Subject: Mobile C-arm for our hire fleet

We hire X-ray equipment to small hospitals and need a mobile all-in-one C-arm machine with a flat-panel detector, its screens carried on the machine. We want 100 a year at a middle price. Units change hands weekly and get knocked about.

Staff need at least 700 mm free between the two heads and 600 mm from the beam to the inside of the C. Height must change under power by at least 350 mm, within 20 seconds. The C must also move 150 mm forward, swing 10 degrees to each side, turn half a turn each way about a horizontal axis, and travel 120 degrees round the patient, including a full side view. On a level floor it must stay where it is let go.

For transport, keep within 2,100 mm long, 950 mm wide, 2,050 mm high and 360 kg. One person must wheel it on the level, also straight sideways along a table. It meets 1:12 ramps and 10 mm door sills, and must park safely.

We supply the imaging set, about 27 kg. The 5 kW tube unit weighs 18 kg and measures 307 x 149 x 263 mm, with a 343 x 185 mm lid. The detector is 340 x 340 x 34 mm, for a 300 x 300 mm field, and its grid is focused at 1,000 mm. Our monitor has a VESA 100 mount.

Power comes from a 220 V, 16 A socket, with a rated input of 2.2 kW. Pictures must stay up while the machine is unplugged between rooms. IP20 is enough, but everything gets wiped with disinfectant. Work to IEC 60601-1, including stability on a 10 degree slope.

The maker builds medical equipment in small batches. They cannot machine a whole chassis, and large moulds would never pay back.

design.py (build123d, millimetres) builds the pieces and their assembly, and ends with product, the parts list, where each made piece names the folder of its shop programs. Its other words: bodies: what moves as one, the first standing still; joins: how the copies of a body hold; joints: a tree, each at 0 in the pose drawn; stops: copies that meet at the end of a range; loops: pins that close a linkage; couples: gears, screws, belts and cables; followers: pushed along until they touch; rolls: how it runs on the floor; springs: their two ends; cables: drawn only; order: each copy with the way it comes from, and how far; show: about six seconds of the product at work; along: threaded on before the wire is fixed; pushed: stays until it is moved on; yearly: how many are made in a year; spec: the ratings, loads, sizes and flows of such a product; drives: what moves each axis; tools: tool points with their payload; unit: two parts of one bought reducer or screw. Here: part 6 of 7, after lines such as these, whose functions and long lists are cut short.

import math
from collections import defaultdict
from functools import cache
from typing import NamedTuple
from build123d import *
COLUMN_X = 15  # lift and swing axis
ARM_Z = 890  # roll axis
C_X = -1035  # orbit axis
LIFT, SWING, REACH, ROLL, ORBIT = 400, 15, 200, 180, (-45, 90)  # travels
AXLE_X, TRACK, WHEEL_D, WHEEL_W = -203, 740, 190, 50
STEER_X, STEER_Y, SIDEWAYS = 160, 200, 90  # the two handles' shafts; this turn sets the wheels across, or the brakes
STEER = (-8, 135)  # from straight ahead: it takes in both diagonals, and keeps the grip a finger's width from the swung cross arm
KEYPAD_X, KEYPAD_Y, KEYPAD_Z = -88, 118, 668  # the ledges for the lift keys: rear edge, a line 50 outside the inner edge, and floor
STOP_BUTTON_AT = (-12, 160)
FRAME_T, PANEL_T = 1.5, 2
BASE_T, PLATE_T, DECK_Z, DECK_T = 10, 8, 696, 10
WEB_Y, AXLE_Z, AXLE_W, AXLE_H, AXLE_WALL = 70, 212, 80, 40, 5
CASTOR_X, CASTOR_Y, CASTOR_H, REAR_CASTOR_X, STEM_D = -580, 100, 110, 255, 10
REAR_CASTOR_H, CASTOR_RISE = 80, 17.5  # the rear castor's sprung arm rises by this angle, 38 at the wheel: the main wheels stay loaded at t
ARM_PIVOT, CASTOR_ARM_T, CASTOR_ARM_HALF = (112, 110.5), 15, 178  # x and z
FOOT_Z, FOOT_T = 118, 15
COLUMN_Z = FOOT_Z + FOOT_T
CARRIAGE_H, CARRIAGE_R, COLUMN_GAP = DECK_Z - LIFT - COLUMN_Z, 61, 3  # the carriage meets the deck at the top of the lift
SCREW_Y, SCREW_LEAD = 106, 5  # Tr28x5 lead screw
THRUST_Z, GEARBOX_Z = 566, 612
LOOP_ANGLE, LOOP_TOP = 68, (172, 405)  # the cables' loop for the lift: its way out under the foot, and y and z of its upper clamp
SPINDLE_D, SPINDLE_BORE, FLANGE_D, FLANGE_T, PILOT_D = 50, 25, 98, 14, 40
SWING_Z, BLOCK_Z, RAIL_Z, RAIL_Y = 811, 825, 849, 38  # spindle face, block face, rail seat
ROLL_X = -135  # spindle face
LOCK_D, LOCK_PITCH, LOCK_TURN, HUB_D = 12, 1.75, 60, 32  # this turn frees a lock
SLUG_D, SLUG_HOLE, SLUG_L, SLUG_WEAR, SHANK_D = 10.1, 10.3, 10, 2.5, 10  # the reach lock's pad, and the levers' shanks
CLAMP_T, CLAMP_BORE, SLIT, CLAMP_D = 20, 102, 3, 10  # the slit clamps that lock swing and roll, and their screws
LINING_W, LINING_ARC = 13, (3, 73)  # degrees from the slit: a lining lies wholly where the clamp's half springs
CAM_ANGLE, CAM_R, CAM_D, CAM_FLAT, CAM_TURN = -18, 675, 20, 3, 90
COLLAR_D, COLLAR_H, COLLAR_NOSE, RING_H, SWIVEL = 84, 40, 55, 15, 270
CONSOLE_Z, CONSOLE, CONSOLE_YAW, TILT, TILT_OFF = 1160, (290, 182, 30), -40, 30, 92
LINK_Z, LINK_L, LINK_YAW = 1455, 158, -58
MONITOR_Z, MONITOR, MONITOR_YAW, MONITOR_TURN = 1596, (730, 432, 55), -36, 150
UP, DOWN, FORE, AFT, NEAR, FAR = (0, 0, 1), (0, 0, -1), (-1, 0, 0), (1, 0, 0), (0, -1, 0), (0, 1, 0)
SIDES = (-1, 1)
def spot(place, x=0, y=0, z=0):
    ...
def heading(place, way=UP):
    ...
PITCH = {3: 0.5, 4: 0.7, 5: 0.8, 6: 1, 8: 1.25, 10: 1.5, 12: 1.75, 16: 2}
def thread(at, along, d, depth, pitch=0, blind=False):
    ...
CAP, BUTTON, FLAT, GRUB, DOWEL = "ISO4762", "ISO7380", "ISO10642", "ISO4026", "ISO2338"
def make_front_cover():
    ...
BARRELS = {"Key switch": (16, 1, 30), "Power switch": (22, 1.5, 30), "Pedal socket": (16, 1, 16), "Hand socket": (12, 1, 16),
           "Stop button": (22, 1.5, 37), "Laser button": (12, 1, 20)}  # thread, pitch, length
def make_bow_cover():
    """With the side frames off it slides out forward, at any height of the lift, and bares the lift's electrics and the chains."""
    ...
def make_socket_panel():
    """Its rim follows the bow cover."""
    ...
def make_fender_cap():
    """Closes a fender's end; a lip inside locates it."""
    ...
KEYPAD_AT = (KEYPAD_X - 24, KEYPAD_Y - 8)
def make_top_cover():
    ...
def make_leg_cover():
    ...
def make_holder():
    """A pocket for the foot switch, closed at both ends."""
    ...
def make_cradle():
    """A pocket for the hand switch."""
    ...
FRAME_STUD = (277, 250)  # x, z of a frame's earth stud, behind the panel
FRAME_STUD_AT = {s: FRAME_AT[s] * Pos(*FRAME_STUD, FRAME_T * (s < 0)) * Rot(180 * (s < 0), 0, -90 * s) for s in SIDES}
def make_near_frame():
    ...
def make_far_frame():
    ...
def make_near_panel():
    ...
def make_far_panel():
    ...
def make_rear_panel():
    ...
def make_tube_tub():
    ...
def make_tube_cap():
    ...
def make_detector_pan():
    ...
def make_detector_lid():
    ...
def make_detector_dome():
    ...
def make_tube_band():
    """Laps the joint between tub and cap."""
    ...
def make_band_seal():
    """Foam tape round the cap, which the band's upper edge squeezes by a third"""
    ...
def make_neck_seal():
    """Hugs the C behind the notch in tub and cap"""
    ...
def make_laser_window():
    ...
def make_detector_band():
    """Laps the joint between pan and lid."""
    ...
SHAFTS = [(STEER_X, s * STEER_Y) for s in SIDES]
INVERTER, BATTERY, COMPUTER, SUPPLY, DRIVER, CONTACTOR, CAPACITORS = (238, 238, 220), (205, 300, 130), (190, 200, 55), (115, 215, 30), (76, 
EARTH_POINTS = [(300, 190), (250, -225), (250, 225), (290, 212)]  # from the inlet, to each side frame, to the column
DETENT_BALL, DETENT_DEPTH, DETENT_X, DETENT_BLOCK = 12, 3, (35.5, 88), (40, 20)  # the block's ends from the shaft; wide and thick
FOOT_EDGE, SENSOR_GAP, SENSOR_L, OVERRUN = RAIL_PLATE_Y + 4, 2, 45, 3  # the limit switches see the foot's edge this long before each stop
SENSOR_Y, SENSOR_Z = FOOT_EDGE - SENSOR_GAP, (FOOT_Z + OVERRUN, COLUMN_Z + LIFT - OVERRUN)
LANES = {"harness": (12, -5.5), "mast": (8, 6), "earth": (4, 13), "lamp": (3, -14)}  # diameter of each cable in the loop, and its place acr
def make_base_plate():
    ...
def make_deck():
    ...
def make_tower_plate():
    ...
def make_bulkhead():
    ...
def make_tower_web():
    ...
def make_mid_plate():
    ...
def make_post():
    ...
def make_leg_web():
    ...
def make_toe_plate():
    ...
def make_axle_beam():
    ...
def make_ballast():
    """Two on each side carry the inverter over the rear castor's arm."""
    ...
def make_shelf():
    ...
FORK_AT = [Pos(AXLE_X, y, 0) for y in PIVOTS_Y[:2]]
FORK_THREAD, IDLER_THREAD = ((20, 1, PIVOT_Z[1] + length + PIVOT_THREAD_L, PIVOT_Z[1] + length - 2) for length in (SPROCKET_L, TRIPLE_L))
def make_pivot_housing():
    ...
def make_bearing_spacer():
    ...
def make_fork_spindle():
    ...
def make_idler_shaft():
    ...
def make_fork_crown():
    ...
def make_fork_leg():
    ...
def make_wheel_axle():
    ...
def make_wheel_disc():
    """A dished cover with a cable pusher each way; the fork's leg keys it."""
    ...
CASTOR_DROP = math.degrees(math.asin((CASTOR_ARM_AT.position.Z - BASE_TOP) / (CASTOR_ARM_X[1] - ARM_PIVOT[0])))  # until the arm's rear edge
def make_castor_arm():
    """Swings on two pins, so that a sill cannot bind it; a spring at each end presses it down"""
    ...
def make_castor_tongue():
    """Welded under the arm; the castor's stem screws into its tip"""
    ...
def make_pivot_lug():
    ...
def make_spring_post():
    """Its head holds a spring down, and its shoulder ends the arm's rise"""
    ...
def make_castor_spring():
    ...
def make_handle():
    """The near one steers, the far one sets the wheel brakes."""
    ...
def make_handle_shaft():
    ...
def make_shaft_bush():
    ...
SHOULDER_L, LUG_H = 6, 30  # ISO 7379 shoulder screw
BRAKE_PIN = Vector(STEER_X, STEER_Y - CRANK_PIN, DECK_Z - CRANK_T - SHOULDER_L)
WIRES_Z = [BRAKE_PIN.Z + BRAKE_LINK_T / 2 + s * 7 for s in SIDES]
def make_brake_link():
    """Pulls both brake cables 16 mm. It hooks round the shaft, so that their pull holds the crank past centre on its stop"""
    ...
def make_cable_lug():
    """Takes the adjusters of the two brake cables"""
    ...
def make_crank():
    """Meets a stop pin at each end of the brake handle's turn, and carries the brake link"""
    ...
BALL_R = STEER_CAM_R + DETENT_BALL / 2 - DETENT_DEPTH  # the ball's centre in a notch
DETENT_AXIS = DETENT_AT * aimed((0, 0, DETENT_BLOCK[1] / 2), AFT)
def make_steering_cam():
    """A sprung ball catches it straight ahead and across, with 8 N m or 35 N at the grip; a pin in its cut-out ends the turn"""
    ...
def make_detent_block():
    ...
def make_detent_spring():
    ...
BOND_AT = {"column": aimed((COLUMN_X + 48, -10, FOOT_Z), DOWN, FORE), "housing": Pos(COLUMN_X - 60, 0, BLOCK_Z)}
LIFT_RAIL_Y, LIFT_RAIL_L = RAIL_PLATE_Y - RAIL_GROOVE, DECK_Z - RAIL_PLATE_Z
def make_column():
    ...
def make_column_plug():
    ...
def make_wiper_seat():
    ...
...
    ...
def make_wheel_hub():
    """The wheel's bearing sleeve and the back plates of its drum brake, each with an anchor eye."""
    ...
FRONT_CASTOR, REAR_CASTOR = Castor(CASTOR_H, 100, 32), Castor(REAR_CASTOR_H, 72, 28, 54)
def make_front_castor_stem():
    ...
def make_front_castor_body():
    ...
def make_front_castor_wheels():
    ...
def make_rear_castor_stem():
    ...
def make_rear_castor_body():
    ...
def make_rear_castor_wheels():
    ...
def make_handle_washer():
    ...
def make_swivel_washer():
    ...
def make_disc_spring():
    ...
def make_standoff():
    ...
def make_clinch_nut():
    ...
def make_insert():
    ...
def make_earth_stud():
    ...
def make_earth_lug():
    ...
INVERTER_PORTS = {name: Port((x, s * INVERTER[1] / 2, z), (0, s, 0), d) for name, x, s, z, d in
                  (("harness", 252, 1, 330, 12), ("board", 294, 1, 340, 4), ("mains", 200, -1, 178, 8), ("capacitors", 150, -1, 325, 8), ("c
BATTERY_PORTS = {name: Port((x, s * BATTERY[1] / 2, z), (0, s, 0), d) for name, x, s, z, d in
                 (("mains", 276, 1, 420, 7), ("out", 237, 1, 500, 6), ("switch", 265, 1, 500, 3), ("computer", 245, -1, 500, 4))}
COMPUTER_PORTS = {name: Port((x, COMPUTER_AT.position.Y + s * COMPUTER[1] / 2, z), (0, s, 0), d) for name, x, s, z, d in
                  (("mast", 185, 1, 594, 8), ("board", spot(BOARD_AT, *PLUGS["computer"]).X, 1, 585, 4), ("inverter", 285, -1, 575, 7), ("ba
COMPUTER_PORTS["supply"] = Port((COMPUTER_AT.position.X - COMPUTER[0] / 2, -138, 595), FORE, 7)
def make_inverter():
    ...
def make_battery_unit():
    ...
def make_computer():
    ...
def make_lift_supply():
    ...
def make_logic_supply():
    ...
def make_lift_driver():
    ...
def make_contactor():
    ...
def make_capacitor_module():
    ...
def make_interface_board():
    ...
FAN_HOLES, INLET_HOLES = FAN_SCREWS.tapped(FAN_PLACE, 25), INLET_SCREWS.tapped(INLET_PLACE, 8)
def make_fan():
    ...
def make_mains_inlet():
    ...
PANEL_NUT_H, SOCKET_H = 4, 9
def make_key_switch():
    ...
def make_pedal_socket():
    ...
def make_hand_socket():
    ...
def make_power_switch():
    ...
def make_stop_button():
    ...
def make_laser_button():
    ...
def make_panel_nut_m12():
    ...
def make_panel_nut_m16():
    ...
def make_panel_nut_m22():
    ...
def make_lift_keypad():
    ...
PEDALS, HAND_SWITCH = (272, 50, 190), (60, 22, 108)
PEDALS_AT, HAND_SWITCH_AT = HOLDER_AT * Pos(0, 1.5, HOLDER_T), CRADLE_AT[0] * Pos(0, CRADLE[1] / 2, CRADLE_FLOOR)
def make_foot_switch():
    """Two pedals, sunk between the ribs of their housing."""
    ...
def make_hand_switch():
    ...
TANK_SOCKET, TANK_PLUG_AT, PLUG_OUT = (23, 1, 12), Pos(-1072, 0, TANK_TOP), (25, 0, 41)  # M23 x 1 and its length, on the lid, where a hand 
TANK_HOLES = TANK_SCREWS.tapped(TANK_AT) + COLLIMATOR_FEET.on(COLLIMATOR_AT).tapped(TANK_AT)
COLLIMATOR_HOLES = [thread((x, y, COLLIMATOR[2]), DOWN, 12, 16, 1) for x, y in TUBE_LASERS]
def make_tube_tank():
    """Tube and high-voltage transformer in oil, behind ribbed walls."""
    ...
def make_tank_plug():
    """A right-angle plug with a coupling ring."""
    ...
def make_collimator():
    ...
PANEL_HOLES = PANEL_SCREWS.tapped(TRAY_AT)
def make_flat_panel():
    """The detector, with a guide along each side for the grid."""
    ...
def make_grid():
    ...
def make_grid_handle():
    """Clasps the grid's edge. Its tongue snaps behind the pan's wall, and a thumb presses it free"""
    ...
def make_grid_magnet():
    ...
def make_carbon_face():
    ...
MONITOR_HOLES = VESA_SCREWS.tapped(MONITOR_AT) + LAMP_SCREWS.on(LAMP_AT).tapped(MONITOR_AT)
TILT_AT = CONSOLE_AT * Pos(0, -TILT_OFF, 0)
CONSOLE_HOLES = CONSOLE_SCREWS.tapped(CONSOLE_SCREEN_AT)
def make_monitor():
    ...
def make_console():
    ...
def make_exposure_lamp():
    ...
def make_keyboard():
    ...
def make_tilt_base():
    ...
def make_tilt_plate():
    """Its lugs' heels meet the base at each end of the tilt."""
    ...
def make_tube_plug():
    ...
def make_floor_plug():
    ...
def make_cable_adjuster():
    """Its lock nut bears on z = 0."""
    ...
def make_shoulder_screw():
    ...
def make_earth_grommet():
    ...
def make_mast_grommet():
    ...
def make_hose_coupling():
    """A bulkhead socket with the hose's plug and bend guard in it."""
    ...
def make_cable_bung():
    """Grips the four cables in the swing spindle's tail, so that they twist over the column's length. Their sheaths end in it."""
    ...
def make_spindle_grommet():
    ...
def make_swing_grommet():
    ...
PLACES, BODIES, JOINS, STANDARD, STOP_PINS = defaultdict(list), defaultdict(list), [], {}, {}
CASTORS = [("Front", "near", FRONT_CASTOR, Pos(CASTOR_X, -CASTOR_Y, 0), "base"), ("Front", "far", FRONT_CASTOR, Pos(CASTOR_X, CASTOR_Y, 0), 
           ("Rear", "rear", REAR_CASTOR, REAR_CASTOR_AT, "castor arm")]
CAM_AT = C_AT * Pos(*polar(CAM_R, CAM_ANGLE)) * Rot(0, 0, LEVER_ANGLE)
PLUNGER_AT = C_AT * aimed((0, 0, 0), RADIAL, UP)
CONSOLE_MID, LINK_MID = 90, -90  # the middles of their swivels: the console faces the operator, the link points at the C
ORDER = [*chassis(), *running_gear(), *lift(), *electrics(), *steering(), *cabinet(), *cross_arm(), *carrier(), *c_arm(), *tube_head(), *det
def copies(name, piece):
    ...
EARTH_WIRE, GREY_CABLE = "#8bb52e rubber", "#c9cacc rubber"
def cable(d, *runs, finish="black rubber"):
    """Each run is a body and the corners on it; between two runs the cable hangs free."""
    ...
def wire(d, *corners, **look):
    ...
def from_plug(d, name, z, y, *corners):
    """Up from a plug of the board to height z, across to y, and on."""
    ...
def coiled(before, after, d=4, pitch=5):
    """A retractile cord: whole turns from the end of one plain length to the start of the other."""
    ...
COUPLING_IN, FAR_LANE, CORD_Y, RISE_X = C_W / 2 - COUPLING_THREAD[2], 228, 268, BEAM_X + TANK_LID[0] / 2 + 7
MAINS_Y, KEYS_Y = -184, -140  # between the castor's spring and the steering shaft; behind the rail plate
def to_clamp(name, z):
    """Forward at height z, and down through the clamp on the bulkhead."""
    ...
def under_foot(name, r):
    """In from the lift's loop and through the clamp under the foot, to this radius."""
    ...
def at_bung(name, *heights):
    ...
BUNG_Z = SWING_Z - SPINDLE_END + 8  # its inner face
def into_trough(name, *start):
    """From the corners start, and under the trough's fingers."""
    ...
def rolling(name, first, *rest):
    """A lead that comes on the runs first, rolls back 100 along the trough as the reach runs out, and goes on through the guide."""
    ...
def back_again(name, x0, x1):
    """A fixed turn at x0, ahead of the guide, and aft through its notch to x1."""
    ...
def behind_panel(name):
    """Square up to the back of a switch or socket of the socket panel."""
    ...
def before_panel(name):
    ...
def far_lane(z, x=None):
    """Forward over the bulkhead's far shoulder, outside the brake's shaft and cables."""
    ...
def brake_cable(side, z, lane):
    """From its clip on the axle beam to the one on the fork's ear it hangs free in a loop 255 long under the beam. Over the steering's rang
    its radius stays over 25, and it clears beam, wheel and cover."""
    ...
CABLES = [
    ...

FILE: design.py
    # Earth, from lug to lug: base plate, the column's foot, swing housing, the mast's flange on the arm. The harness earths carrier and C at its couplings.
    cable(4, ("base", (EARTH_POINTS[3][0] - 14, EARTH_POINTS[3][1], 103), (236, 206, 103), (236, 206, 485), (195, LOOP_TOP[0] - LANES["earth"][1], 485), *to_clamp("earth", 485)),
          ("column", *under_foot("earth", 20), spot(BOND_AT["column"], 30, -3, 3), spot(BOND_AT["column"], 14, -3, 3)), finish=EARTH_WIRE),
    cable(4, ("column", spot(BOND_AT["column"], 14, 3, 3), (18, -18, FOOT_Z - 3), (18, -18, 200), (-8, -15, 300), (-8, 3, 450), *at_bung("earth", 540, 590)),
          ("housing", *at_bung("earth", BUNG_Z - 23, BLOCK_Z + 8), spot(BOND_AT["housing"], 14, -2, 3)), finish=EARTH_WIRE),
    {**rolling("earth", [into_trough("earth", spot(BOND_AT["housing"], 14, 3, 3), (-5, TROUGH_Y["earth"], BLOCK_Z + 6))],
               ("arm", *back_again("earth", 100, EARTH_PORT.at[0]), *[Vector(EARTH_PORT.at) + Vector(0, 0, z) for z in (-34, 18)], spot(BOND_AT["arm"], 14, 0, 3))), "finish": EARTH_WIRE},
    # Mains: earth to chassis, rear panel and side frames; inlet to contactor and battery unit; contactor to inverter and lift supply; battery unit to logic supply.
    wire(4, (304, 170, 175), (255, 170, 175), (255, 190, 103), (286, 190, 103), finish=EARTH_WIRE),
    wire(4, (325, 146, 180), (325, 134, 180), (353, 134, 165), (356, 134, 130), (356, 151, 130), finish=EARTH_WIRE),
    *[wire(4, spot(FRAME_STUD_AT[s], 14, 0, FRAME_T + 3), (FRAME_STUD[0], s * 243, 150), (200, y, 150), (200, y, 103), (x - 14, y, 103), finish=EARTH_WIRE) for s, (x, y) in zip(SIDES, EARTH_POINTS[1:])],
    wire(8, (304, 160, 222), (274, 160, 222), (274, 160, 372), (268, MAINS_Y, 372), (268, MAINS_Y, 198), (37.5, MAINS_Y, 198)),
    wire(7, (304, 180, 198), (276, 184, 198), *BATTERY_PORTS["mains"].lead(34)[::-1]),
    wire(8, (37.5, MAINS_Y, 178), *INVERTER_PORTS["mains"].lead(-MAINS_Y - INVERTER[1] / 2)[::-1]), wire(6, (-7.5, -173, 225), (-85, -173, 225), (-85, -173, 380), (-85, -119.5, 380)),
    wire(6, *BATTERY_PORTS["out"].lead(33), (237, 183, 644), *far_lane(644, 237), (-85, 150, 580), (-85, 150, 450), (-85, 119.5, 450)),
    # Direct current: capacitors, lift drive, computer; the computer's lines to the inverter and the battery unit; the power switch.
    wire(8, *INVERTER_PORTS["capacitors"].lead(41), (-115, -160, 325), (-115, -30, 325), (-115, -30, 180)),
    wire(6, (-85, -119.5, 430), (-85, -160, 430), (-23, -160, 430)), wire(8, (53, -152, 400), (82, -152, 400), (82, -152, 650), (265, -152, 650), *MOTOR_PORTS["driver"].lead(35)[::-1]),
    wire(7, (-88, 20, 537.5), (-88, 20, 595), *COMPUTER_PORTS["supply"].lead(210)[::-1]), wire(7, *COMPUTER_PORTS["inverter"].lead(35), *INVERTER_PORTS["computer"].lead(76)[::-1]),
    wire(4, *BATTERY_PORTS["computer"].lead(40), *COMPUTER_PORTS["battery"].lead(30)[::-1]),
    wire(3, *BATTERY_PORTS["switch"].lead(33), (265, 183, 652), *far_lane(652, 265), (-20, 180, 600), *behind_panel("Power switch")),
    # Control, from the interface board.
    from_plug(4, "stop", 598, 220, (STOP_BUTTON_AT[0], 220, 598), (STOP_BUTTON_AT[0], 220, 692), (STOP_BUTTON_AT[0], STOP_BUTTON_AT[1] + 11, 692)),
    from_plug(3, "far keys", 604, FAR_LANE, *far_lane(604), (*KEYPAD_AT, 604), (*KEYPAD_AT, KEYPAD_Z)),
    from_plug(4, "pedal", 612, FAR_LANE, *far_lane(612), (-10, 196, 480), *behind_panel("Pedal socket")),
    from_plug(4, "hand", 620, FAR_LANE, *far_lane(620), (0, 196, 450), *behind_panel("Hand socket")),
    from_plug(3, "key", 628, FAR_LANE, *far_lane(628), *behind_panel("Key switch")),
    from_plug(5, "supply", 636, FAR_LANE, *far_lane(636), (-85, 138, 575), (-85, 138, 500), (-85, 119.5, 500)),
    from_plug(4, "inverter", 585, 203, *INVERTER_PORTS["board"].lead(84)[::-1]), from_plug(3, "fan", 640, 60, (345, 30, 640), (345, 0, 640)),
    from_plug(3, "near keys", 614, KEYS_Y, (-70, KEYS_Y, 614), (KEYPAD_AT[0], -KEYPAD_AT[1], 614), (KEYPAD_AT[0], -KEYPAD_AT[1], KEYPAD_Z)),
    from_plug(4, "upper limit", 614, -160, (60, -160, 614), (COLUMN_X, -200, 614), (COLUMN_X, -200, SENSOR_Z[1]), (COLUMN_X, SENSOR_Y - SENSOR_L, SENSOR_Z[1])),
    from_plug(4, "driver", 614, -168, (80, -168, 614), (80, -168, 455), (53, -168, 455)), from_plug(4, "contactor", 614, -176, (80, -176, 614), (80, -176, 230), (37.5, -176, 230)),
    from_plug(4, "lower limit", 614, -184, (125, -184, 614), (80, -196, 614), (80, -196, SENSOR_Z[0]), (45, -205, SENSOR_Z[0]), (COLUMN_X, -205, SENSOR_Z[0]), (COLUMN_X, SENSOR_Y - SENSOR_L, SENSOR_Z[0])),
    from_plug(4, "computer", *COMPUTER_PORTS["board"].at[:0:-1]),
    # The foot switch and the hand switch reach 2.5 m on their cords.
    coiled([(PEDALS_AT.position.X - PEDALS[0] / 2, CORD_Y, 600), (30, CORD_Y, 600)], [(30, CORD_Y, 423), *before_panel("Pedal socket")]),
    coiled([spot(HAND_SWITCH_AT, z=HAND_SWITCH[2]), (HAND_SWITCH_AT.position.X, CORD_Y - 2, 365)], [(-133, CORD_Y, 365), *before_panel("Hand socket")]),
    brake_cable(-1, WIRES_Z[0], 32), brake_cable(1, WIRES_Z[1], 18),
]


if __name__ == "__main__":
    assembly = Compound(children=[
        PLACES["Base plate"][0] * make_base_plate(),  # Base plate-1
        PLACES["Bulkhead"][0] * make_bulkhead(),  # Bulkhead-1
        PLACES["Tower plate"][0] * make_tower_plate(),  # Tower plate-1
        PLACES["Mid plate"][0] * make_mid_plate(),  # Mid plate-1
        PLACES["Tower web"][0] * make_tower_web(),  # Tower web-1
        *copies("Post", make_post()),  # Post
        PLACES["Deck"][0] * make_deck(),  # Deck-1
        *copies("Leg web", make_leg_web()),  # Leg web
        PLACES["Toe plate"][0] * make_toe_plate(),  # Toe plate-1
        PLACES["Axle beam"][0] * make_axle_beam(),  # Axle beam-1
        *copies("Pivot housing", make_pivot_housing()),  # Pivot housing
        *copies("Pivot cup", make_pivot_cup()),  # Pivot cup
        *copies("Pivot cone", make_pivot_cone()),  # Pivot cone
        *copies("Bearing spacer", make_bearing_spacer()),  # Bearing spacer
        PLACES["Idler shaft"][0] * make_idler_shaft(),  # Idler shaft-1
        PLACES["Triple sprocket"][0] * make_triple_sprocket(),  # Triple sprocket-1
        *copies("Thrust nut", make_thrust_nut()),  # Thrust nut
        *copies("Dowel 5x36", dowel(5, 36)),  # Dowel 5x36
        *copies("Fork crown", make_fork_crown()),  # Fork crown
        *copies("Fork spindle", make_fork_spindle()),  # Fork spindle
        *copies("Fork leg", make_fork_leg()),  # Fork leg
        *copies("Casing clip", make_casing_clip()),  # Casing clip
        *copies("Main wheel", make_main_wheel()),  # Main wheel
        *copies("Wheel hub", make_wheel_hub()),  # Wheel hub
        *copies("Wheel axle", make_wheel_axle()),  # Wheel axle
        *copies("Cap screw M8x16", screw(CAP, 8, 16)),  # Cap screw M8x16
        *copies("Wheel disc", make_wheel_disc()),  # Wheel disc
        *copies("Cap screw M6x16", screw(CAP, 6, 16)),  # Cap screw M6x16
        *copies("Sprocket", make_sprocket()),  # Sprocket
        *copies("Front castor stem", make_front_castor_stem()),  # Front castor stem
        *copies("Front castor body", make_front_castor_body()),  # Front castor body
        *copies("Front castor wheels", make_front_castor_wheels()),  # Front castor wheels
        *copies("Foot buffer", make_foot_buffer()),  # Foot buffer
        PLACES["Carriage"][0] * make_carriage(),  # Carriage-1
        *copies("Lift block", make_lift_block()),  # Lift block
        *copies("Cap screw M10x35", screw(CAP, 10, 35)),  # Cap screw M10x35
        PLACES["Rail plate"][0] * make_rail_plate(),  # Rail plate-1
        *copies("Lift rail", make_lift_rail()),  # Lift rail
        *copies("Rail pad", make_rail_pad()),  # Rail pad
        *copies("Cap screw M10x30", screw(CAP, 10, 30)),  # Cap screw M10x30
        PLACES["Foot"][0] * make_foot(),  # Foot-1
        *copies("Cable clamp", make_cable_clamp()),  # Cable clamp
        *copies("Cap screw M4x16", screw(CAP, 4, 16)),  # Cap screw M4x16
        *copies("Earth lug", make_earth_lug()),  # Earth lug
        *copies("Cap screw M6x10", screw(CAP, 6, 10)),  # Cap screw M6x10
        PLACES["Thrust housing"][0] * make_thrust_housing(),  # Thrust housing-1
        PLACES["Bearing outer"][0] * make_bearing_outer(),  # Bearing outer-1
        PLACES["Bearing inner"][0] * make_bearing_inner(),  # Bearing inner-1
        PLACES["Thrust race"][0] * make_thrust_race(),  # Thrust race-1
        PLACES["Thrust balls"][0] * make_thrust_balls(),  # Thrust balls-1
        PLACES["Lead screw"][0] * make_lead_screw(),  # Lead screw-1
        PLACES["Lead nut"][0] * make_lead_nut(),  # Lead nut-1
        PLACES["Safety nut"][0] * make_safety_nut(),  # Safety nut-1
        PLACES["Key"][0] * make_key(),  # Key-1
        PLACES["Gear motor"][0] * make_gear_motor(),  # Gear motor-1
        PLACES["Gear output"][0] * make_gear_output(),  # Gear output-1
        *copies("Cap screw M6x45", screw(CAP, 6, 45)),  # Cap screw M6x45
        *copies("Cap screw M6x25", screw(CAP, 6, 25)),  # Cap screw M6x25
        PLACES["Wiper seat"][0] * make_wiper_seat(),  # Wiper seat-1
        *copies("Countersunk screw M6x20", screw(FLAT, 6, 20)),  # Countersunk screw M6x20
        PLACES["Column"][0] * make_column(),  # Column-1
        PLACES["Column plug"][0] * make_column_plug(),  # Column plug-1
        *copies("Cap screw M8x30", screw(CAP, 8, 30)),  # Cap screw M8x30
        *copies("Limit switch", make_limit_switch()),  # Limit switch
        *copies("Panel nut M12", make_panel_nut_m12()),  # Panel nut M12
        *copies("Ballast", make_ballast()),  # Ballast
        *copies("Cap screw M10x50", screw(CAP, 10, 50)),  # Cap screw M10x50
        PLACES["Castor arm"][0] * make_castor_arm(),  # Castor arm-1
        PLACES["Castor tongue"][0] * make_castor_tongue(),  # Castor tongue-1
        *copies("Pivot lug", make_pivot_lug()),  # Pivot lug
        *copies("Cap screw M5x30", screw(CAP, 5, 30)),  # Cap screw M5x30
        *copies("Castor spring", make_castor_spring()),  # Castor spring
        *copies("Spring post", make_spring_post()),  # Spring post
        *copies("Countersunk screw M6x45", screw(FLAT, 6, 45)),  # Countersunk screw M6x45
        PLACES["Rear castor stem"][0] * make_rear_castor_stem(),  # Rear castor stem-1
        PLACES["Rear castor body"][0] * make_rear_castor_body(),  # Rear castor body-1
        PLACES["Rear castor wheels"][0] * make_rear_castor_wheels(),  # Rear castor wheels-1
        PLACES["Inverter"][0] * make_inverter(),  # Inverter-1
        *copies("Shelf", make_shelf()),  # Shelf
        *copies("Clinch nut", make_clinch_nut()),  # Clinch nut
        *copies("Cap screw M5x10", screw(CAP, 5, 10)),  # Cap screw M5x10
        PLACES["Battery unit"][0] * make_battery_unit(),  # Battery unit-1
        *copies("Cap screw M4x8", screw(CAP, 4, 8)),  # Cap screw M4x8
        *copies("Standoff", make_standoff()),  # Standoff
        PLACES["Interface board"][0] * make_interface_board(),  # Interface board-1
        *copies("Cap screw M3x8", screw(CAP, 3, 8)),  # Cap screw M3x8
        PLACES["Computer"][0] * make_computer(),  # Computer-1
        PLACES["Lift supply"][0] * make_lift_supply(),  # Lift supply-1
        PLACES["Logic supply"][0] * make_logic_supply(),  # Logic supply-1
        PLACES["Lift driver"][0] * make_lift_driver(),  # Lift driver-1
        PLACES["Contactor"][0] * make_contactor(),  # Contactor-1
        PLACES["Capacitor module"][0] * make_capacitor_module(),  # Capacitor module-1
        *copies("Stop pin 8x20", dowel(8, 20)),  # Stop pin 8x20
        PLACES["Cable lug"][0] * make_cable_lug(),  # Cable lug-1
        *copies("Cap screw M6x20", screw(CAP, 6, 20)),  # Cap screw M6x20
        *copies("Cable adjuster", make_cable_adjuster()),  # Cable adjuster
        *copies("Shaft bush", make_shaft_bush()),  # Shaft bush
        PLACES["Steering cam"][0] * make_steering_cam(),  # Steering cam-1
        PLACES["Crank"][0] * make_crank(),  # Crank-1
        PLACES["Detent block"][0] * make_detent_block(),  # Detent block-1
        PLACES["Detent ball"][0] * make_detent_ball(),  # Detent ball-1
        PLACES["Detent spring"][0] * make_detent_spring(),  # Detent spring-1
        PLACES["Cap screw M12x16"][0] * screw(CAP, 12, 16),  # Cap screw M12x16-1
        *copies("Handle shaft", make_handle_shaft()),  # Handle shaft
        PLACES["Brake link"][0] * make_brake_link(),  # Brake link-1
        PLACES["Shoulder screw"][0] * make_shoulder_screw(),  # Shoulder screw-1
        *copies("Dowel 8x30", dowel(8, 30)),  # Dowel 8x30
        PLACES["Near chain"][0] * make_near_chain(),  # Near chain-1
        PLACES["Far chain"][0] * make_far_chain(),  # Far chain-1
        PLACES["Handle chain"][0] * make_handle_chain(),  # Handle chain-1
        PLACES["Leg cover"][0] * make_leg_cover(),  # Leg cover-1
        *copies("Button screw M4x12", screw(BUTTON, 4, 12)),  # Button screw M4x12
        PLACES["Front cover"][0] * make_front_cover(),  # Front cover-1
        *copies("Countersunk screw M4x12", screw(FLAT, 4, 12)),  # Countersunk screw M4x12
        *copies("Fender cap", make_fender_cap()),  # Fender cap
        PLACES["Rear panel"][0] * make_rear_panel(),  # Rear panel-1
        PLACES["Fan"][0] * make_fan(),  # Fan-1
        *copies("Button screw M4x10", screw(BUTTON, 4, 10)),  # Button screw M4x10
        PLACES["Mains inlet"][0] * make_mains_inlet(),  # Mains inlet-1
        *copies("Button screw M3x8", screw(BUTTON, 3, 8)),  # Button screw M3x8
        *copies("Cradle", make_cradle()),  # Cradle
        PLACES["Button screw M5x12"][0] * screw(BUTTON, 5, 12),  # Button screw M5x12-1
        *copies("Nut M5", nut(5)),  # Nut M5
        PLACES["Near frame"][0] * make_near_frame(),  # Near frame-1
        *copies("Earth stud", make_earth_stud()),  # Earth stud
        PLACES["Near panel"][0] * make_near_panel(),  # Near panel-1
        PLACES["Far frame"][0] * make_far_frame(),  # Far frame-1
        PLACES["Far panel"][0] * make_far_panel(),  # Far panel-1
        PLACES["Holder"][0] * make_holder(),  # Holder-1
        *copies("Button screw M5x16", screw(BUTTON, 5, 16)),  # Button screw M5x16
        PLACES["Bow cover"][0] * make_bow_cover(),  # Bow cover-1
        PLACES["Socket panel"][0] * make_socket_panel(),  # Socket panel-1
        PLACES["Key switch"][0] * make_key_switch(),  # Key switch-1
        *copies("Panel nut M16", make_panel_nut_m16()),  # Panel nut M16
        PLACES["Power switch"][0] * make_power_switch(),  # Power switch-1
        *copies("Panel nut M22", make_panel_nut_m22()),  # Panel nut M22
        PLACES["Pedal socket"][0] * make_pedal_socket(),  # Pedal socket-1
        PLACES["Hand socket"][0] * make_hand_socket(),  # Hand socket-1
        PLACES["Top cover"][0] * make_top_cover(),  # Top cover-1
        PLACES["Stop button"][0] * make_stop_button(),  # Stop button-1
        *copies("Lift keypad", make_lift_keypad()),  # Lift keypad
        *copies("Cover rest", make_cover_rest()),  # Cover rest
        PLACES["Wiper"][0] * make_wiper(),  # Wiper-1
        *copies("Button screw M5x10", screw(BUTTON, 5, 10)),  # Button screw M5x10
        *copies("Button screw M4x16", screw(BUTTON, 4, 16)),  # Button screw M4x16
        *copies("Handle washer", make_handle_washer()),  # Handle washer
        *copies("Handle", make_handle()),  # Handle
        *copies("Dowel 5x30", dowel(5, 30)),  # Dowel 5x30
        PLACES["Floor plug"][0] * make_floor_plug(),  # Floor plug-1
        PLACES["Hand switch"][0] * make_hand_switch(),  # Hand switch-1
        PLACES["Foot switch"][0] * make_foot_switch(),  # Foot switch-1
        PLACES["Cross arm"][0] * make_cross_arm(),  # Cross arm-1
        *copies("Rail", make_rail()),  # Rail
        *copies("Ball block", make_ball_block()),  # Ball block
        *copies("Reach scale", make_reach_scale()),  # Reach scale
        PLACES["Brake strip"][0] * make_brake_strip(),  # Brake strip-1
        PLACES["Roll stop"][0] * make_roll_stop(),  # Roll stop-1
        *copies("Roll buffer", make_roll_buffer()),  # Roll buffer
        *copies("Countersunk screw M8x20", screw(FLAT, 8, 20)),  # Countersunk screw M8x20
        *copies("Insert", make_insert()),  # Insert
        *copies("Countersunk screw M3x12", screw(FLAT, 3, 12)),  # Countersunk screw M3x12
        PLACES["Cable guide"][0] * make_cable_guide(),  # Cable guide-1
        *copies("Stop pin 8x50", dowel(8, 50)),  # Stop pin 8x50
        PLACES["Nose"][0] * make_nose(),  # Nose-1
        *copies("Reach buffer", make_reach_buffer()),  # Reach buffer
        *copies("Countersunk screw M6x25", screw(FLAT, 6, 25)),  # Countersunk screw M6x25
        PLACES["Roll clamp"][0] * make_roll_clamp(),  # Roll clamp-1
        *copies("Brake lining", make_brake_lining()),  # Brake lining
        PLACES["Arm cap"][0] * make_arm_cap(),  # Arm cap-1
        PLACES["Arm handle"][0] * make_arm_handle(),  # Arm handle-1
        *copies("Cap screw M5x16", screw(CAP, 5, 16)),  # Cap screw M5x16
        PLACES["Swing housing"][0] * make_swing_housing(),  # Swing housing-1
        PLACES["Swing grommet"][0] * make_swing_grommet(),  # Swing grommet-1
        PLACES["Cable trough"][0] * make_cable_trough(),  # Cable trough-1
        *copies("Spindle", make_spindle()),  # Spindle
        *copies("Cap screw M8x20", screw(CAP, 8, 20)),  # Cap screw M8x20
        *copies("Cartridge", make_cartridge()),  # Cartridge
        *copies("Taper cup", make_taper_cup()),  # Taper cup
        *copies("Taper cone", make_taper_cone()),  # Taper cone
        *copies("Stop pin 8x24", dowel(8, 24)),  # Stop pin 8x24
        *copies("Spindle nut", make_spindle_nut()),  # Spindle nut
        *copies("Cap screw M4x25", screw(CAP, 4, 25)),  # Cap screw M4x25
        PLACES["Swing clamp"][0] * make_swing_clamp(),  # Swing clamp-1
        *copies("Countersunk screw M8x35", screw(FLAT, 8, 35)),  # Countersunk screw M8x35
        PLACES["Cable bung"][0] * make_cable_bung(),  # Cable bung-1
        PLACES["Lock plate"][0] * make_lock_plate(),  # Lock plate-1
        *copies("Countersunk screw M6x35", screw(FLAT, 6, 35)),  # Countersunk screw M6x35
        *copies("Countersunk screw M6x16", screw(FLAT, 6, 16)),  # Countersunk screw M6x16
        *copies("Nut M10", nut(10)),  # Nut M10
        *copies("Set screw M6x16", screw(GRUB, 6, 16)),  # Set screw M6x16
        *copies("Disc spring", make_disc_spring()),  # Disc spring
        *copies("Clamp screw", make_clamp_screw()),  # Clamp screw
        *copies("Stop pin 6x24", dowel(6, 24)),  # Stop pin 6x24
        *copies("Stop pin 6x18", dowel(6, 18)),  # Stop pin 6x18
        *copies("Lever", make_lever()),  # Lever
        PLACES["Lock pad"][0] * make_lock_pad(),  # Lock pad-1
        PLACES["Reach lever"][0] * make_reach_lever(),  # Reach lever-1
        PLACES["Carrier"][0] * make_carrier(),  # Carrier-1
        *copies("Hose coupling", make_hose_coupling()),  # Hose coupling
        PLACES["Roll scale"][0] * make_roll_scale(),  # Roll scale-1
        PLACES["Stop pin 6x14"][0] * dowel(6, 14),  # Stop pin 6x14-1
        PLACES["Cam shaft"][0] * make_cam_shaft(),  # Cam shaft-1
        *copies("Orbit hub", make_orbit_hub()),  # Orbit hub
        PLACES["Plunger"][0] * make_plunger(),  # Plunger-1
        PLACES["Shoe spring"][0] * make_shoe_spring(),  # Shoe spring-1
        PLACES["Gland"][0] * make_gland(),  # Gland-1
        PLACES["Brake shoe"][0] * make_brake_shoe(),  # Brake shoe-1
        *copies("Rocking block", make_rocking_block()),  # Rocking block
        *copies("Load roller", make_load_roller()),  # Load roller
        *copies("Side roller", make_side_roller()),  # Side roller
        *copies("Eccentric bush", make_eccentric_bush()),  # Eccentric bush
        *copies("Dowel 3x8", dowel(3, 8)),  # Dowel 3x8
        *copies("Counter roller", make_counter_roller()),  # Counter roller
        *copies("Pivot shaft", make_pivot_shaft()),  # Pivot shaft
        *copies("Pivot cap", make_pivot_cap()),  # Pivot cap
        *copies("Countersunk screw M8x25", screw(FLAT, 8, 25)),  # Countersunk screw M8x25
        PLACES["Stop pin 10x14"][0] * dowel(10, 14),  # Stop pin 10x14-1

        PLACES["Stop ring"][0] * make_stop_ring(),  # Stop ring-1
        PLACES["Circlip"][0] * make_circlip(),  # Circlip-1
        PLACES["Spindle grommet"][0] * make_spindle_grommet(),  # Spindle grommet-1
        PLACES["C profile"][0] * make_c_profile(),  # C profile-1
        *copies("Lip race", make_lip_race()),  # Lip race
        *copies("Outer race", make_outer_race()),  # Outer race
        PLACES["Upper near scale"][0] * make_upper_near_scale(),  # Upper near scale-1
        PLACES["Lower near scale"][0] * make_lower_near_scale(),  # Lower near scale-1
        PLACES["Upper far scale"][0] * make_upper_far_scale(),  # Upper far scale-1
        PLACES["Lower far scale"][0] * make_lower_far_scale(),  # Lower far scale-1
        *copies("Hand rail", make_hand_rail()),  # Hand rail
        *copies("Button screw M6x16", screw(BUTTON, 6, 16)),  # Button screw M6x16
        PLACES["Hose block"][0] * make_hose_block(),  # Hose block-1
        *copies("Cap screw M4x40", screw(CAP, 4, 40)),  # Cap screw M4x40
        *copies("Dowel 6x16", dowel(6, 16)),  # Dowel 6x16
        *copies("End plate", make_end_plate()),  # End plate
        *copies("Dowel 5x16", dowel(5, 16)),  # Dowel 5x16
        *copies("Washer M6", make_washer_m6()),  # Washer M6
        PLACES["Buffer post"][0] * make_buffer_post(),  # Buffer post-1
        *copies("Track buffer", make_track_buffer()),  # Track buffer
        *copies("Countersunk screw M8x30", screw(FLAT, 8, 30)),  # Countersunk screw M8x30
        *copies("Tube cheek", make_tube_cheek()),  # Tube cheek
        PLACES["Tube tank"][0] * make_tube_tank(),  # Tube tank-1
        PLACES["Collimator"][0] * make_collimator(),  # Collimator-1
        *copies("Cap screw M5x12", screw(CAP, 5, 12)),  # Cap screw M5x12
        PLACES["Tank plug"][0] * make_tank_plug(),  # Tank plug-1
        *copies("Laser", make_laser()),  # Laser
        PLACES["Neck seal"][0] * make_neck_seal(),  # Neck seal-1
        PLACES["Tube tub"][0] * make_tube_tub(),  # Tube tub-1
        PLACES["Tube band"][0] * make_tube_band(),  # Tube band-1
        PLACES["Tube cap"][0] * make_tube_cap(),  # Tube cap-1
        PLACES["Band seal"][0] * make_band_seal(),  # Band seal-1
        *copies("Laser button", make_laser_button()),  # Laser button
        *copies("Laser window", make_laser_window()),  # Laser window
        *copies("Detector cheek", make_detector_cheek()),  # Detector cheek
        *copies("Trim weight", make_trim_weight()),  # Trim weight
        *copies("Cap screw M8x80", screw(CAP, 8, 80)),  # Cap screw M8x80
        *copies("Nut M8", nut(8)),  # Nut M8
        PLACES["Detector tray"][0] * make_detector_tray(),  # Detector tray-1
        *copies("Countersunk screw M5x20", screw(FLAT, 5, 20)),  # Countersunk screw M5x20
        *copies("Detector laser", make_detector_laser()),  # Detector laser
        PLACES["Flat panel"][0] * make_flat_panel(),  # Flat panel-1
        PLACES["Grid magnet"][0] * make_grid_magnet(),  # Grid magnet-1
        PLACES["Detector pan"][0] * make_detector_pan(),  # Detector pan-1
        PLACES["Carbon face"][0] * make_carbon_face(),  # Carbon face-1
        PLACES["Detector band"][0] * make_detector_band(),  # Detector band-1
        PLACES["Detector handle"][0] * make_detector_handle(),  # Detector handle-1
        *copies("Cap screw M5x20", screw(CAP, 5, 20)),  # Cap screw M5x20
        PLACES["Detector dome"][0] * make_detector_dome(),  # Detector dome-1
        PLACES["Detector lid"][0] * make_detector_lid(),  # Detector lid-1
        PLACES["Grid"][0] * make_grid(),  # Grid-1
        PLACES["Grid handle"][0] * make_grid_handle(),  # Grid handle-1
        PLACES["Mast"][0] * make_mast(),  # Mast-1
        PLACES["Mast flange"][0] * make_mast_flange(),  # Mast flange-1
        PLACES["Earth grommet"][0] * make_earth_grommet(),  # Earth grommet-1
        PLACES["Mast foot"][0] * make_mast_foot(),  # Mast foot-1
        *copies("Mast ring", make_mast_ring()),  # Mast ring
        *copies("Set screw M8x12", screw(GRUB, 8, 12)),  # Set screw M8x12
        *copies("Swivel collar", make_swivel_collar()),  # Swivel collar
        *copies("Swivel bush", make_swivel_bush()),  # Swivel bush
        *copies("Friction washer", make_friction_washer()),  # Friction washer
        *copies("Swivel washer", make_swivel_washer()),  # Swivel washer
        *copies("Stop pin 6x20", dowel(6, 20)),  # Stop pin 6x20
        PLACES["Tilt base"][0] * make_tilt_base(),  # Tilt base-1
        PLACES["Tilt plate"][0] * make_tilt_plate(),  # Tilt plate-1
        PLACES["Console"][0] * make_console(),  # Console-1
        *copies("Cap screw M4x10", screw(CAP, 4, 10)),  # Cap screw M4x10
        PLACES["Monitor link"][0] * make_monitor_link(),  # Monitor link-1
        PLACES["Monitor stub"][0] * make_monitor_stub(),  # Monitor stub-1
        *copies("Tube plug", make_tube_plug()),  # Tube plug
        PLACES["Mast grommet"][0] * make_mast_grommet(),  # Mast grommet-1
        PLACES["Monitor back"][0] * make_monitor_back(),  # Monitor back-1
        *copies("Monitor handle", make_monitor_handle()),  # Monitor handle
        PLACES["Monitor"][0] * make_monitor(),  # Monitor-1
        *copies("Cap screw M4x12", screw(CAP, 4, 12)),  # Cap screw M4x12
        PLACES["Exposure lamp"][0] * make_exposure_lamp(),  # Exposure lamp-1
        *copies("Cap screw M3x25", screw(CAP, 3, 25)),  # Cap screw M3x25
        PLACES["Keyboard"][0] * make_keyboard(),  # Keyboard-1
    ])


WHITE, GREY, FRAME_GREY, BRIGHT, ZINC = "#f2f2f0 paint", "#a4a6a8 paint", "#4a4d52 paint", "stainless steel", "zinc steel"
WHITE_PLASTIC, GREY_PLASTIC, DARK = "#f2f2f0 plastic", "#a4a6a8 plastic", "#1c1d20 plastic"
S235, C45, TOUGH, ALU, ALU_SHEET, STAINLESS = "mild steel S235", "steel C45", "alloy steel 42CrMo4", "aluminium 6061-T6", "aluminium 5052-H32", "stainless steel 304"


def female(holes):
    return [{"male": False, "d": h.d, "pitch": h.pitch, "from": list(h.at), "to": list(Vector(h.at) + Vector(h.along) * h.tap)} for h in holes if h.tap]


def male(d, pitch, z0, z1):
    return [{"male": True, "d": d, "pitch": pitch, "from": [0, 0, z0], "to": [0, 0, z1]}]


def made(material, finish, *names, **more):
    return {name: {"folder": name.lower().replace(" ", "_"), "material": material, "finish": finish, **more} for name in names}


def bought(what, material, finish, grams, **more):
    return {"bought": what, "material": material, "finish": finish, "grams": grams, **more}


def barrel(name, *what):
    d, pitch, length = BARRELS[name]
    return {name: bought(*what, threads=male(d, pitch, 0, -length)),
            f"Panel nut M{d}": bought(f"panel nut M{d} x {pitch}", "brass", "nickel", round(d * d / 70), threads=female([thread((0, 0, 0), UP, d, PANEL_NUT_H, pitch)]))}


def rubber(what, grams, stud):
    return bought(what, "rubber NR", "black rubber", grams, threads=male(6, 1, 0, -stud))


def stud(d, pitch, plain, length):
    return male(d, pitch, -plain, -length)


LEAD_SCREW, GEAR_MOTOR = "lead screw Tr28x5 with machined end, bronze flange nut and safety nut", "worm gear motor 10:1, brushless 36 V 300 W, with spring brake and Hall sensors"
RAIL_SET, THRUST_SET = "profile rail guide size 15, holes 30 apart, with sealed ball blocks", "thrust ball bearing 51104"
LIFT_SET = "profile rail guide size 20, with sealed flange ball blocks of 28 kN static rating"
TAPER_SET, PIVOT_SET = "tapered roller bearing 32010", "tapered roller bearing 32005"
WHEEL_SET, TILT_SET = "polyurethane wheel 190 x 50 with ball bearings and drum brake", "torque hinge 4 N m with VESA 75 plate, 30 degrees"
FRONT_SET, REAR_SET = "twin-wheel swivel castor 100 with M10 stem and cable pushers", "twin-wheel swivel castor 72 with M10 stem and brake pedal"
PIECES = {
    **made(S235, FRAME_GREY, "Base plate", "Bulkhead", "Tower plate", "Mid plate", "Tower web", "Post", "Deck", "Leg web", "Toe plate", "Ballast", "Trim weight"), **made("structural steel S355", FRAME_GREY, "Axle beam"),
    **made(S235, ZINC, "Foot", "Crank", "Brake link", "Cable lug", "Stop ring", "Fork crown", "Fork leg", "Bearing spacer", "Pivot housing", "Thrust housing", "Rail pad", "Spring post", "Detent block", "Roll stop"),
    **made("structural steel S355", ZINC, "Castor arm", "Castor tongue"), **made(TOUGH, "steel", "Pivot shaft"), **made(STAINLESS, BRIGHT, "Pivot cap"),
    **made(S235, WHITE, "Lock plate", threads=female(LOCK_PLATE_HOLES)),
    **made("structural steel S355", "chrome", "Column", "Column plug"), **made("structural steel S355", "#d8d8d6 paint", "Mast", "Mast flange"), **made("structural steel S355", ZINC, "Monitor stub"),
    **made(TOUGH, "steel", "Fork spindle", threads=male(*FORK_THREAD)), **made(C45, "steel", "Idler shaft", threads=male(*IDLER_THREAD)),
    **made(C45, "steel", "Wheel axle", "Handle shaft", "Steering cam", "Cartridge", "Cam shaft", "Plunger", "Rocking block"),
    **made(TOUGH, "steel", "Spindle", threads=male(*SPINDLE_THREAD)), **made("galvanised steel DX51D", ZINC, "Shelf"),
    **made("phosphor bronze", "bronze", "Shaft bush", "Pivot lug", "Eccentric bush"), **made("brass C360", "brass", "Gland", threads=male(*GLAND_THREAD)),
    **made("phenolic laminate", "#6b4a2a plastic", "Lock pad", "Friction washer"), **made("acetal (POM)", GREY_PLASTIC, "Wiper", "Swivel bush"), **made("rubber NBR", "black rubber", "Reach buffer", "Roll buffer"),
    **made("foam", "#55575a rubber", "Neck seal"), **made("acrylic", "clear", "Laser window"), **made("stainless spring steel 301", BRIGHT, "Lip race", "Outer race", "Brake strip"),
    **made(TOUGH, "chrome", "Clamp screw", threads=male(*CLAMP_THREAD)), **made(TOUGH, "chrome", "Lever"), **made(ALU, "#27457e paint", "Orbit hub"),
    **made(STAINLESS, BRIGHT, "Hand rail", "Arm handle", "Detector handle"), **made(ALU, "aluminium", "Monitor handle"), **made("spring steel", "steel", "Shoe spring", "Castor spring", "Detent spring"),
    **made("aluminium A356", GREY, "Handle"), **made("aluminium A356", WHITE, "Carrier", threads=female(CARRIER_HOLES)),
    **made(ALU, WHITE, "C profile", threads=female(C_HOLES)), **made(ALU, WHITE, "Cross arm", "Arm cap", "Nose", "Roll clamp", "Swivel collar", "Monitor link", "Mast ring"), **made(ALU, GREY, "Swing housing", "Swing clamp"),
    **made(ALU, "aluminium", "End plate", "Tube cheek", "Detector cheek", "Detector tray", "Rail plate", "Carriage", "Wiper seat"), **made(ALU_SHEET, WHITE, "Near panel", "Far panel", "Monitor back"),
    **made("steel DC01", GREY, "Near frame", "Far frame", "Rear panel"), **made(ALU_SHEET, "#3fae4e paint", "Reach scale"), **made(ALU_SHEET, "#e8d79a paint", "Roll scale"),
    **made(ALU_SHEET, "#2b5690 paint", "Upper near scale", "Lower near scale", "Upper far scale", "Lower far scale"),
    **made("ABS V0", WHITE_PLASTIC, "Front cover", "Bow cover", "Leg cover", "Tube tub", "Tube cap", "Detector pan", "Detector lid"), **made("ABS V0", GREY_PLASTIC, "Top cover", "Detector band"),
    **made("ABS V0", "#c6c7c9 plastic", "Tube band", "Detector dome"), **made("ABS", "#c9cbcd plastic", "Wheel disc"), **made("aluminium 1050-H14", WHITE, "Mast foot"),
    **made("PA12", WHITE, "Fender cap", "Hose block", "Holder", "Cradle"), **made("PA12", GREY, "Socket panel"), **made("PA12", GREY_PLASTIC, "Cable clamp", "Cable guide", "Cable trough", "Grid handle"),
    **made("FR4", "green", "Interface board"), **{name: {"bought": what} for name, what in STANDARD.items()},
    "Bearing inner": {"bought": "BEARING 6004"}, "Bearing outer": {"bought": "BEARING 6004"}, "Standoff": {"bought": "STANDOFF M3x10"},
    "Clinch nut": {"bought": "CLINCH M4"}, "Insert": {"bought": "INSERT M3x4"}, "Earth stud": {"bought": "STUD M5x10"}, "Washer M6": {"bought": "ISO7089 M6"}, "Detent ball": {"bought": f"BALL {DETENT_BALL}"},
    **{name: bought(f"hardened dowel pin ISO 8734 {d} x {length}", "steel", "steel", round(d * d * length / 162)) for name, (d, length) in STOP_PINS.items()},
    "Shoulder screw": bought("shoulder screw ISO 7379 8 x 6, M6", "steel", "blackened steel", 9, threads=male(6, 1, -SHOULDER_L, -SHOULDER_L - 11)),
    "Cable adjuster": bought("Bowden cable adjuster M6 with lock nut", "steel", ZINC, 6, threads=male(6, 1, 12, 0)),
    "Buffer post": bought(f"hexagon post 17 x {BUFFER_POST}, M6 male and female", "steel", ZINC, 155, threads=male(6, 1, 0, -10) + female([thread((0, 0, BUFFER_POST), DOWN, 6, 12)])),
    "Taper cone": bought(TAPER_SET, "steel", "steel", 240), "Taper cup": bought(TAPER_SET, "steel", "steel", 130),
    "Pivot cone": bought(PIVOT_SET, "steel", "steel", 75), "Pivot cup": bought(PIVOT_SET, "steel", "steel", 40),
    "Lift rail": bought(LIFT_SET, "steel", "steel", 1250), "Lift block": bought(LIFT_SET, "steel", "steel", 400),
    "Casing clip": bought("cushioned P-clip 4, for M4", "steel", ZINC, 3),
    "Reach lever": bought(f"indexable clamping lever {REACH_LEVER_L}, with stud M12 x {LOCK_STEM}", "zinc", "chrome", 110, threads=male(LOCK_D, LOCK_PITCH, SLUG_L, SLUG_L + LOCK_STEM)),
    "Brake lining": bought(f"moulded brake lining 2 x {LINING_W}, friction 0.4", "bakelite", "#5a4a3c plastic", 5),
    "Disc spring": bought("disc spring DIN 2093 C 20 x 10.2 x 0.5, free height 1.15", "spring steel", "blackened steel", 1, flexible=True),
    "Thrust race": bought(THRUST_SET, "steel", "steel", 14), "Thrust balls": bought(THRUST_SET, "steel", "steel", 26),
    "Spindle nut": bought("slotted locknut GUK M50 x 1.5 with nylon insert", "steel", "steel", 170, threads=female([thread((0, 0, 0), UP, SPINDLE_D, SPINDLE_NUT[3], 1.5)])),
    "Thrust nut": bought("slotted locknut GUK M20 x 1 with nylon insert", "steel", "steel", 28, threads=female([thread((0, 0, 0), UP, 20, THRUST_NUT[3], 1)])),
    "Circlip": bought("circlip DIN 471 45 x 1.75", "spring steel", "blackened steel", 8, flexible=True), "Key": bought("parallel key DIN 6885 5 x 5 x 32", "steel", "steel", 6),
    "Handle washer": bought("wave spring washer 20.5 x 27.5 x 0.5, three waves, free height 1.1", "spring steel", "steel", 1, flexible=True),
    "Swivel washer": bought("wave spring washer 56 x 64.5 x 0.8, four waves, free height 2.1", "spring steel", "steel", 5, flexible=True),
    "Lead screw": bought(LEAD_SCREW, "steel", "steel", 2000, threads=male(20, 1, THRUST_NUT_Z + 12, THRUST_NUT_Z - 1)),
    "Lead nut": bought(LEAD_SCREW, "bronze", "bronze", 500), "Safety nut": bought(LEAD_SCREW, "bronze", "bronze", 115),
    "Gear motor": bought(GEAR_MOTOR, "aluminium", "#31363c paint", 3900, threads=female(GEARBOX_HOLES)), "Gear output": bought(GEAR_MOTOR, "steel", "steel", 300),
    "Rail": bought(RAIL_SET, "steel", "steel", 520), "Ball block": bought(RAIL_SET, "steel", "steel", 150, threads=female(BLOCK_HOLES)),
    "Load roller": bought("track roller 26 x 12 on a solid stud M10 x 1, needle bearing, sealed", "steel", "steel", 59, threads=stud(*LOAD_STUD)),
    "Side roller": bought("track roller 19 x 11 on a solid stud M8, needle bearing, sealed", "steel", "steel", 29, threads=stud(*SIDE_STUD)),
    "Counter roller": bought("track roller NA2203-2RS, 17 x 40 x 16, needle bearing, sealed", "steel", "steel", 112),
    "Foot buffer": rubber("rubber buffer 20 x 18, M6 stud", 12, 8), "Cover rest": rubber("rubber buffer 20 x 11, M6 stud", 9, 8),
    "Track buffer": rubber("rubber buffer 20 x 15, M6 stud", 11, 10), "Brake shoe": rubber("urethane pad 20 x 8, 70 Shore A, M6 stud", 8, 8),
    "Sprocket": bought("sprocket 05B, 20 teeth, bore 20", "steel", "blackened steel", 140), "Triple sprocket": bought("three-row sprocket 05B, 20 teeth, bore 20", "steel", "blackened steel", 260),
    **{name: bought(f"roller chain 05B with two turnbuckles, for {math.dist(IDLER, to):.0f} between centres", "steel", "steel", round(0.36 * math.dist(IDLER, to) + 60))
       for name, to in zip(("Near chain", "Far chain", "Handle chain"), CHAIN_TO)},
    "Main wheel": bought(WHEEL_SET, "polyurethane", "#46484b plastic", 1700), "Wheel hub": bought(WHEEL_SET, "steel", ZINC, 600),
    **{f"{kind} castor {part}": bought(what, material, finish, grams, **({"threads": male(STEM_D, PITCH[STEM_D], c.height, c.height + 10)} if part == "stem" else {}))
       for kind, what, c, wheels in (("Front", FRONT_SET, FRONT_CASTOR, "#b4b6b8 plastic"), ("Rear", REAR_SET, REAR_CASTOR, "#3a3b3e plastic"))
       for part, material, finish, grams in (("stem", "steel", ZINC, 40), ("body", "PA6", "#4c4e51 plastic", 2 * c.wheel), ("wheels", "PA6", wheels, 4 * c.wheel))},
    "Inverter": bought("X-ray inverter 5 kW 110 kHz, 220 V, input set to 7.3 A, with control and filament cards, a beam-on contact and a contact that opens while it charges", "steel", "#26282b paint", 17000),
    "Battery unit": bought("uninterruptible supply 220 V 600 W with sealed lead battery, charger, fuse, remote on-off input and shutdown line", "steel", "#26282b paint", 11000),
    "Computer": bought("fanless imaging computer 24 V 90 W, with a watchdog contact", "aluminium", "#55595e paint", 2800), "Capacitor module": bought("capacitor module 400 V 20 mF with bleeder", "steel", "#2c4f8c paint", 2200),
    "Lift supply": bought("enclosed power supply 220 V to 36 V 450 W", "aluminium", "aluminium", 900), "Logic supply": bought("enclosed power supply 220 V to 24 V 350 W", "aluminium", "aluminium", 800),
    "Lift driver": bought("brushless motor driver 36 V 15 A with brake output", "aluminium", "#26282b paint", 320), "Contactor": bought("contactor 25 A two-pole, 24 V coil", "PA6", "#d9d9d4 plastic", 350),
    "Mains inlet": bought("mains inlet IEC C20 250 V 16 A with filter and two-pole breaker switch", "PA6", DARK, 220, threads=female(INLET_HOLES)),
    "Fan": bought("fan 80 x 25, 24 V 2 W", "PBT", DARK, 90, threads=female(FAN_HOLES)), "Earth lug": bought("ring terminal for an earth wire, with toothed face", "copper", "tin", 2),
    **barrel("Key switch", "key switch 16 mm, 24 V 2 A", "zinc", "chrome", 30), **barrel("Pedal socket", "keyed panel socket 16 mm, 4 poles", "zinc", "chrome", 20),
    **barrel("Power switch", "rocker switch on a 22 mm barrel, 24 V 2 A", "PA6", "#2f9a55 plastic", 25), **barrel("Hand socket", "keyed panel socket 12 mm, 4 poles", "zinc", "chrome", 12),
    **barrel("Stop button", "latching emergency stop button 22 mm, two break contacts", "PA6", "#c0202c plastic", 40),
    **barrel("Laser button", "push button 12 mm, 24 V", "steel", "#3a3b3e plastic", 10), "Lift keypad": bought("self-adhesive keypad, up and down, 24 V", "PC", DARK, 12),
    "Limit switch": bought("inductive limit switch M12, 24 V 200 mA, PNP, normally closed, 4 mm range", "brass", "nickel", 30, threads=male(12, 1, SENSOR_L, 0)),
    "Laser": bought("line laser module M12, 24 V 1 mW", "brass", "brass", 18, threads=male(12, 1, 30, 0)),
    "Detector laser": bought("line laser module M12 with side fan, 24 V 1 mW", "brass", "brass", 30, threads=male(12, 1, LASER_L, 0)),
    "Foot switch": bought("double foot switch 24 V, IPX8", "ABS", WHITE_PLASTIC, 1100), "Hand switch": bought("exposure hand switch 24 V, two buttons", "ABS", GREY_PLASTIC, 110),
    "Tube tank": bought("X-ray monoblock 5 kW 40 to 120 kV with thermal switch, oil-filled", "aluminium", "#4d5258 paint", 18000, threads=female(TANK_HOLES) + [{**m, "from": list(spot(TANK_AT.inverse() * TANK_PLUG_AT)), "to": list(spot(TANK_AT.inverse() * TANK_PLUG_AT, z=TANK_SOCKET[2]))} for m in male(*TANK_SOCKET[:2], 0, 0)]),
    "Tank plug": bought("right-angle power plug M23, 600 V 25 A with signal poles and earthed shell", "zinc", "nickel", 130, threads=female([thread((0, 0, 0), UP, TANK_SOCKET[0], TANK_SOCKET[2], TANK_SOCKET[1])])),
    "Collimator": bought("motorised collimator 24 V with lead leaves", "steel", "#2f3236 paint", 2200, threads=female(COLLIMATOR_HOLES)),
    "Flat panel": bought("flat-panel detector 300 x 300, caesium iodide, 24 V 20 W", "aluminium", "#2f3236 paint", 5500, threads=female(PANEL_HOLES)),
    "Grid": bought("scatter grid 8:1 focused at 1000, lead strips in a keyed steel frame", "steel", DARK, 1100), "Grid magnet": bought("neodymium magnet 40 x 8 x 5", "magnet", "nickel", 12),
    "Carbon face": bought("carbon-fibre plate 2 mm", "carbon fibre", "#111113 plastic", 350),
    "Monitor": bought("medical display 32 inch 4K with USB hub and USB-C daisy-chain output (picture, USB, 15 W), 24 V 105 W, VESA 100", "ABS", DARK, 9800, threads=female(MONITOR_HOLES)),
    "Console": bought("touch display 13 inch, USB-C for picture, touch and its supply of 5 V 10 W, VESA 75", "ABS", "#16222e plastic", 1400, threads=female(CONSOLE_HOLES)),
    "Exposure lamp": bought("LED warning lamp 24 V 2 W", "PC", "#f0e63c plastic", 110), "Keyboard": bought("washable keyboard, USB", "silicone", WHITE_PLASTIC, 600),
    "Tilt base": bought(TILT_SET, "zinc", WHITE, 170), "Tilt plate": bought(TILT_SET, "zinc", WHITE, 210),
    "Hose coupling": bought("keyed bulkhead connector M25, 600 V 25 A with signal poles and earthed shell, with plug and bend guard", "zinc", "nickel", 140, threads=male(*COUPLING_THREAD[:2], 0, -COUPLING_THREAD[2])),
    "Cable bung": bought("slit sealing insert 25 for four cables", "rubber EPDM", "black rubber", 5), "Spindle grommet": bought("rubber grommet 25 x 19", "rubber EPDM", "grey rubber", 3),
    "Band seal": bought("self-adhesive closed-cell foam tape 6 x 1.5", "foam", "#55575a rubber", 2),
    "Earth grommet": bought("rubber sleeve grommet 8 x 5, 25 long", "rubber EPDM", "grey rubber", 1), "Mast grommet": bought("rubber grommet 12 x 7", "rubber EPDM", "grey rubber", 1), "Floor plug": bought("rubber blanking plug 96", "rubber EPDM", "black rubber", 38),
    "Tube plug": bought("ribbed tube end plug 55 with cable opening", "rubber EPDM", "grey rubber", 10), "Swing grommet": bought("rubber grommet 40 x 33", "rubber EPDM", "grey rubber", 6),
}


def hinge(name, on, moves, at, axis, span=None, **more):
    return {"name": name, "type": "hinge", "on": on, "moves": moves, "at": list(at), "axis": list(axis), **({"range": list(span)} if span else {}), **more}


def slide(name, on, moves, at, axis, span, **more):
    return {**hinge(name, on, moves, at, axis, span, **more), "type": "slide"}


def lock_joint(name, on, pitch):
    return {**hinge(name, on, name, LOCKS[name].position, FAR, (0, LOCK_TURN)), "type": "screw", "pitch": pitch}


def around(middle, drawn, turn):
    """The range of a swivel that turns about middle and is drawn at drawn."""
    return middle - drawn - turn / 2, middle - drawn + turn / 2


def ends(joint, *pairs):
    span = next(j["range"] for j in JOINTS if j["name"] == joint)
    return [{"joint": joint, "at": at, "between": list(pair)} for at, pair in zip(span, pairs * (3 - len(pairs)))]


JOINTS = [
    slide("lift", "base", "column", (COLUMN_X, LIFT_RAIL_Y, COLUMN_Z + CARRIAGE_H / 2), UP, (0, LIFT)), hinge("lead screw", "base", "lead screw", (COLUMN_X, SCREW_Y, THRUST_Z), UP),
    hinge("swing", "column", "housing", (COLUMN_X, 0, SWING_Z - 77), UP, (-SWING, SWING), holds_by=["Brake lining-3", "Cartridge-1"], after={"swing lock": LOCK_TURN}),
    slide("reach", "housing", "arm", (COLUMN_X, 0, RAIL_Z), FORE, (0, REACH), holds_by=["Lock pad-1", "Brake strip-1"], after={"reach lock": LOCK_TURN}),
    hinge("arm roll", "arm", "carrier", (ROLL_X + 77, 0, ARM_Z), AFT, (-ROLL, ROLL), holds_by=["Brake lining-1", "Spindle-2"], after={"roll lock": LOCK_TURN}),
    hinge("orbit", "carrier", "c", (C_X, 0, ARM_Z), FAR, ORBIT, holds_by=["Brake shoe-1", "C profile-1"], after={"orbit lock": CAM_TURN}),
    hinge("stop ring", "carrier", "stop ring", (ROLL_STOP_X, 0, ARM_Z), AFT, (-LOST_MOTION, LOST_MOTION)),
    lock_joint("swing lock", "housing", PITCH[CLAMP_D]), lock_joint("reach lock", "housing", LOCK_PITCH), lock_joint("roll lock", "arm", PITCH[CLAMP_D]),
    hinge("orbit lock", "carrier", "orbit lock", CAM_AT.position, NEAR, (0, CAM_TURN), holds_by=["Cam shaft-1", "Plunger-1"]),
    slide("shoe", "carrier", "shoe", spot(PLUNGER_AT, z=PLUNGER_STEP), heading(PLUNGER_AT), (0, CAM_FLAT)),
    hinge("console swivel", "arm", "console collar", CONSOLE_AT.position, UP, around(CONSOLE_MID, CONSOLE_YAW, SWIVEL), holds_by=["Friction washer-1", "Swivel collar-1"]),
    hinge("console tilt", "console collar", "console", TILT_AT.position, heading(TILT_AT, FORE), (0, TILT), holds_by=["Tilt base-1", "Tilt plate-1"]),
    hinge("monitor link", "arm", "link", LINK_AT.position, UP, around(LINK_MID, LINK_YAW, SWIVEL), holds_by=["Friction washer-2", "Monitor link-1"]),
    hinge("monitor swivel", "link", "monitor", MONITOR_PIVOT.position, UP, around(LINK_YAW, MONITOR_YAW, MONITOR_TURN), holds_by=["Friction washer-3", "Swivel collar-2"]),
    hinge("steering", "base", "steering handle", (*SHAFTS[0], DECK_Z), DOWN, STEER, holds_by=["Detent ball-1", "Steering cam-1"]),
    slide("detent", "base", "detent", spot(DETENT_AXIS, z=BALL_R), heading(DETENT_AXIS), (0, DETENT_DEPTH)),
    hinge("brake", "base", "brake handle", (*SHAFTS[1], DECK_Z), UP, (0, SIDEWAYS), holds_by=["Handle washer-2", "Handle-2"]),  # set, it also stands past centre under the cables' pull
    hinge("brake link", "brake handle", "brake link", BRAKE_PIN, UP), hinge("idler", "base", "idler", (*IDLER, AXLE_Z), DOWN),
    *[hinge(f"{side} fork", "base", f"{side} fork", spot(at, z=AXLE_Z), DOWN) for side, at in zip(("near", "far"), FORK_AT)],
    *[hinge(f"{side} wheel", f"{side} fork", f"{side} wheel", spot(at, z=WHEEL_D / 2), FAR) for side, at in zip(("near", "far"), FORK_AT)],
    hinge("castor spring", "base", "castor arm", (ARM_PIVOT[0], 0, ARM_PIVOT[1]), NEAR, (-CASTOR_DROP, CASTOR_RISE)),  # it drops where the floor falls away
    *[hinge(f"{name} castor", on, f"{name} castor", spot(at, z=c.height - 15), UP) for _, name, c, at, on in CASTORS],
    *[hinge(f"{name} castor wheels", f"{name} castor", f"{name} castor wheels", spot(at, -c.trail, 0, c.wheel / 2), FAR) for _, name, c, at, _ in CASTORS],
]
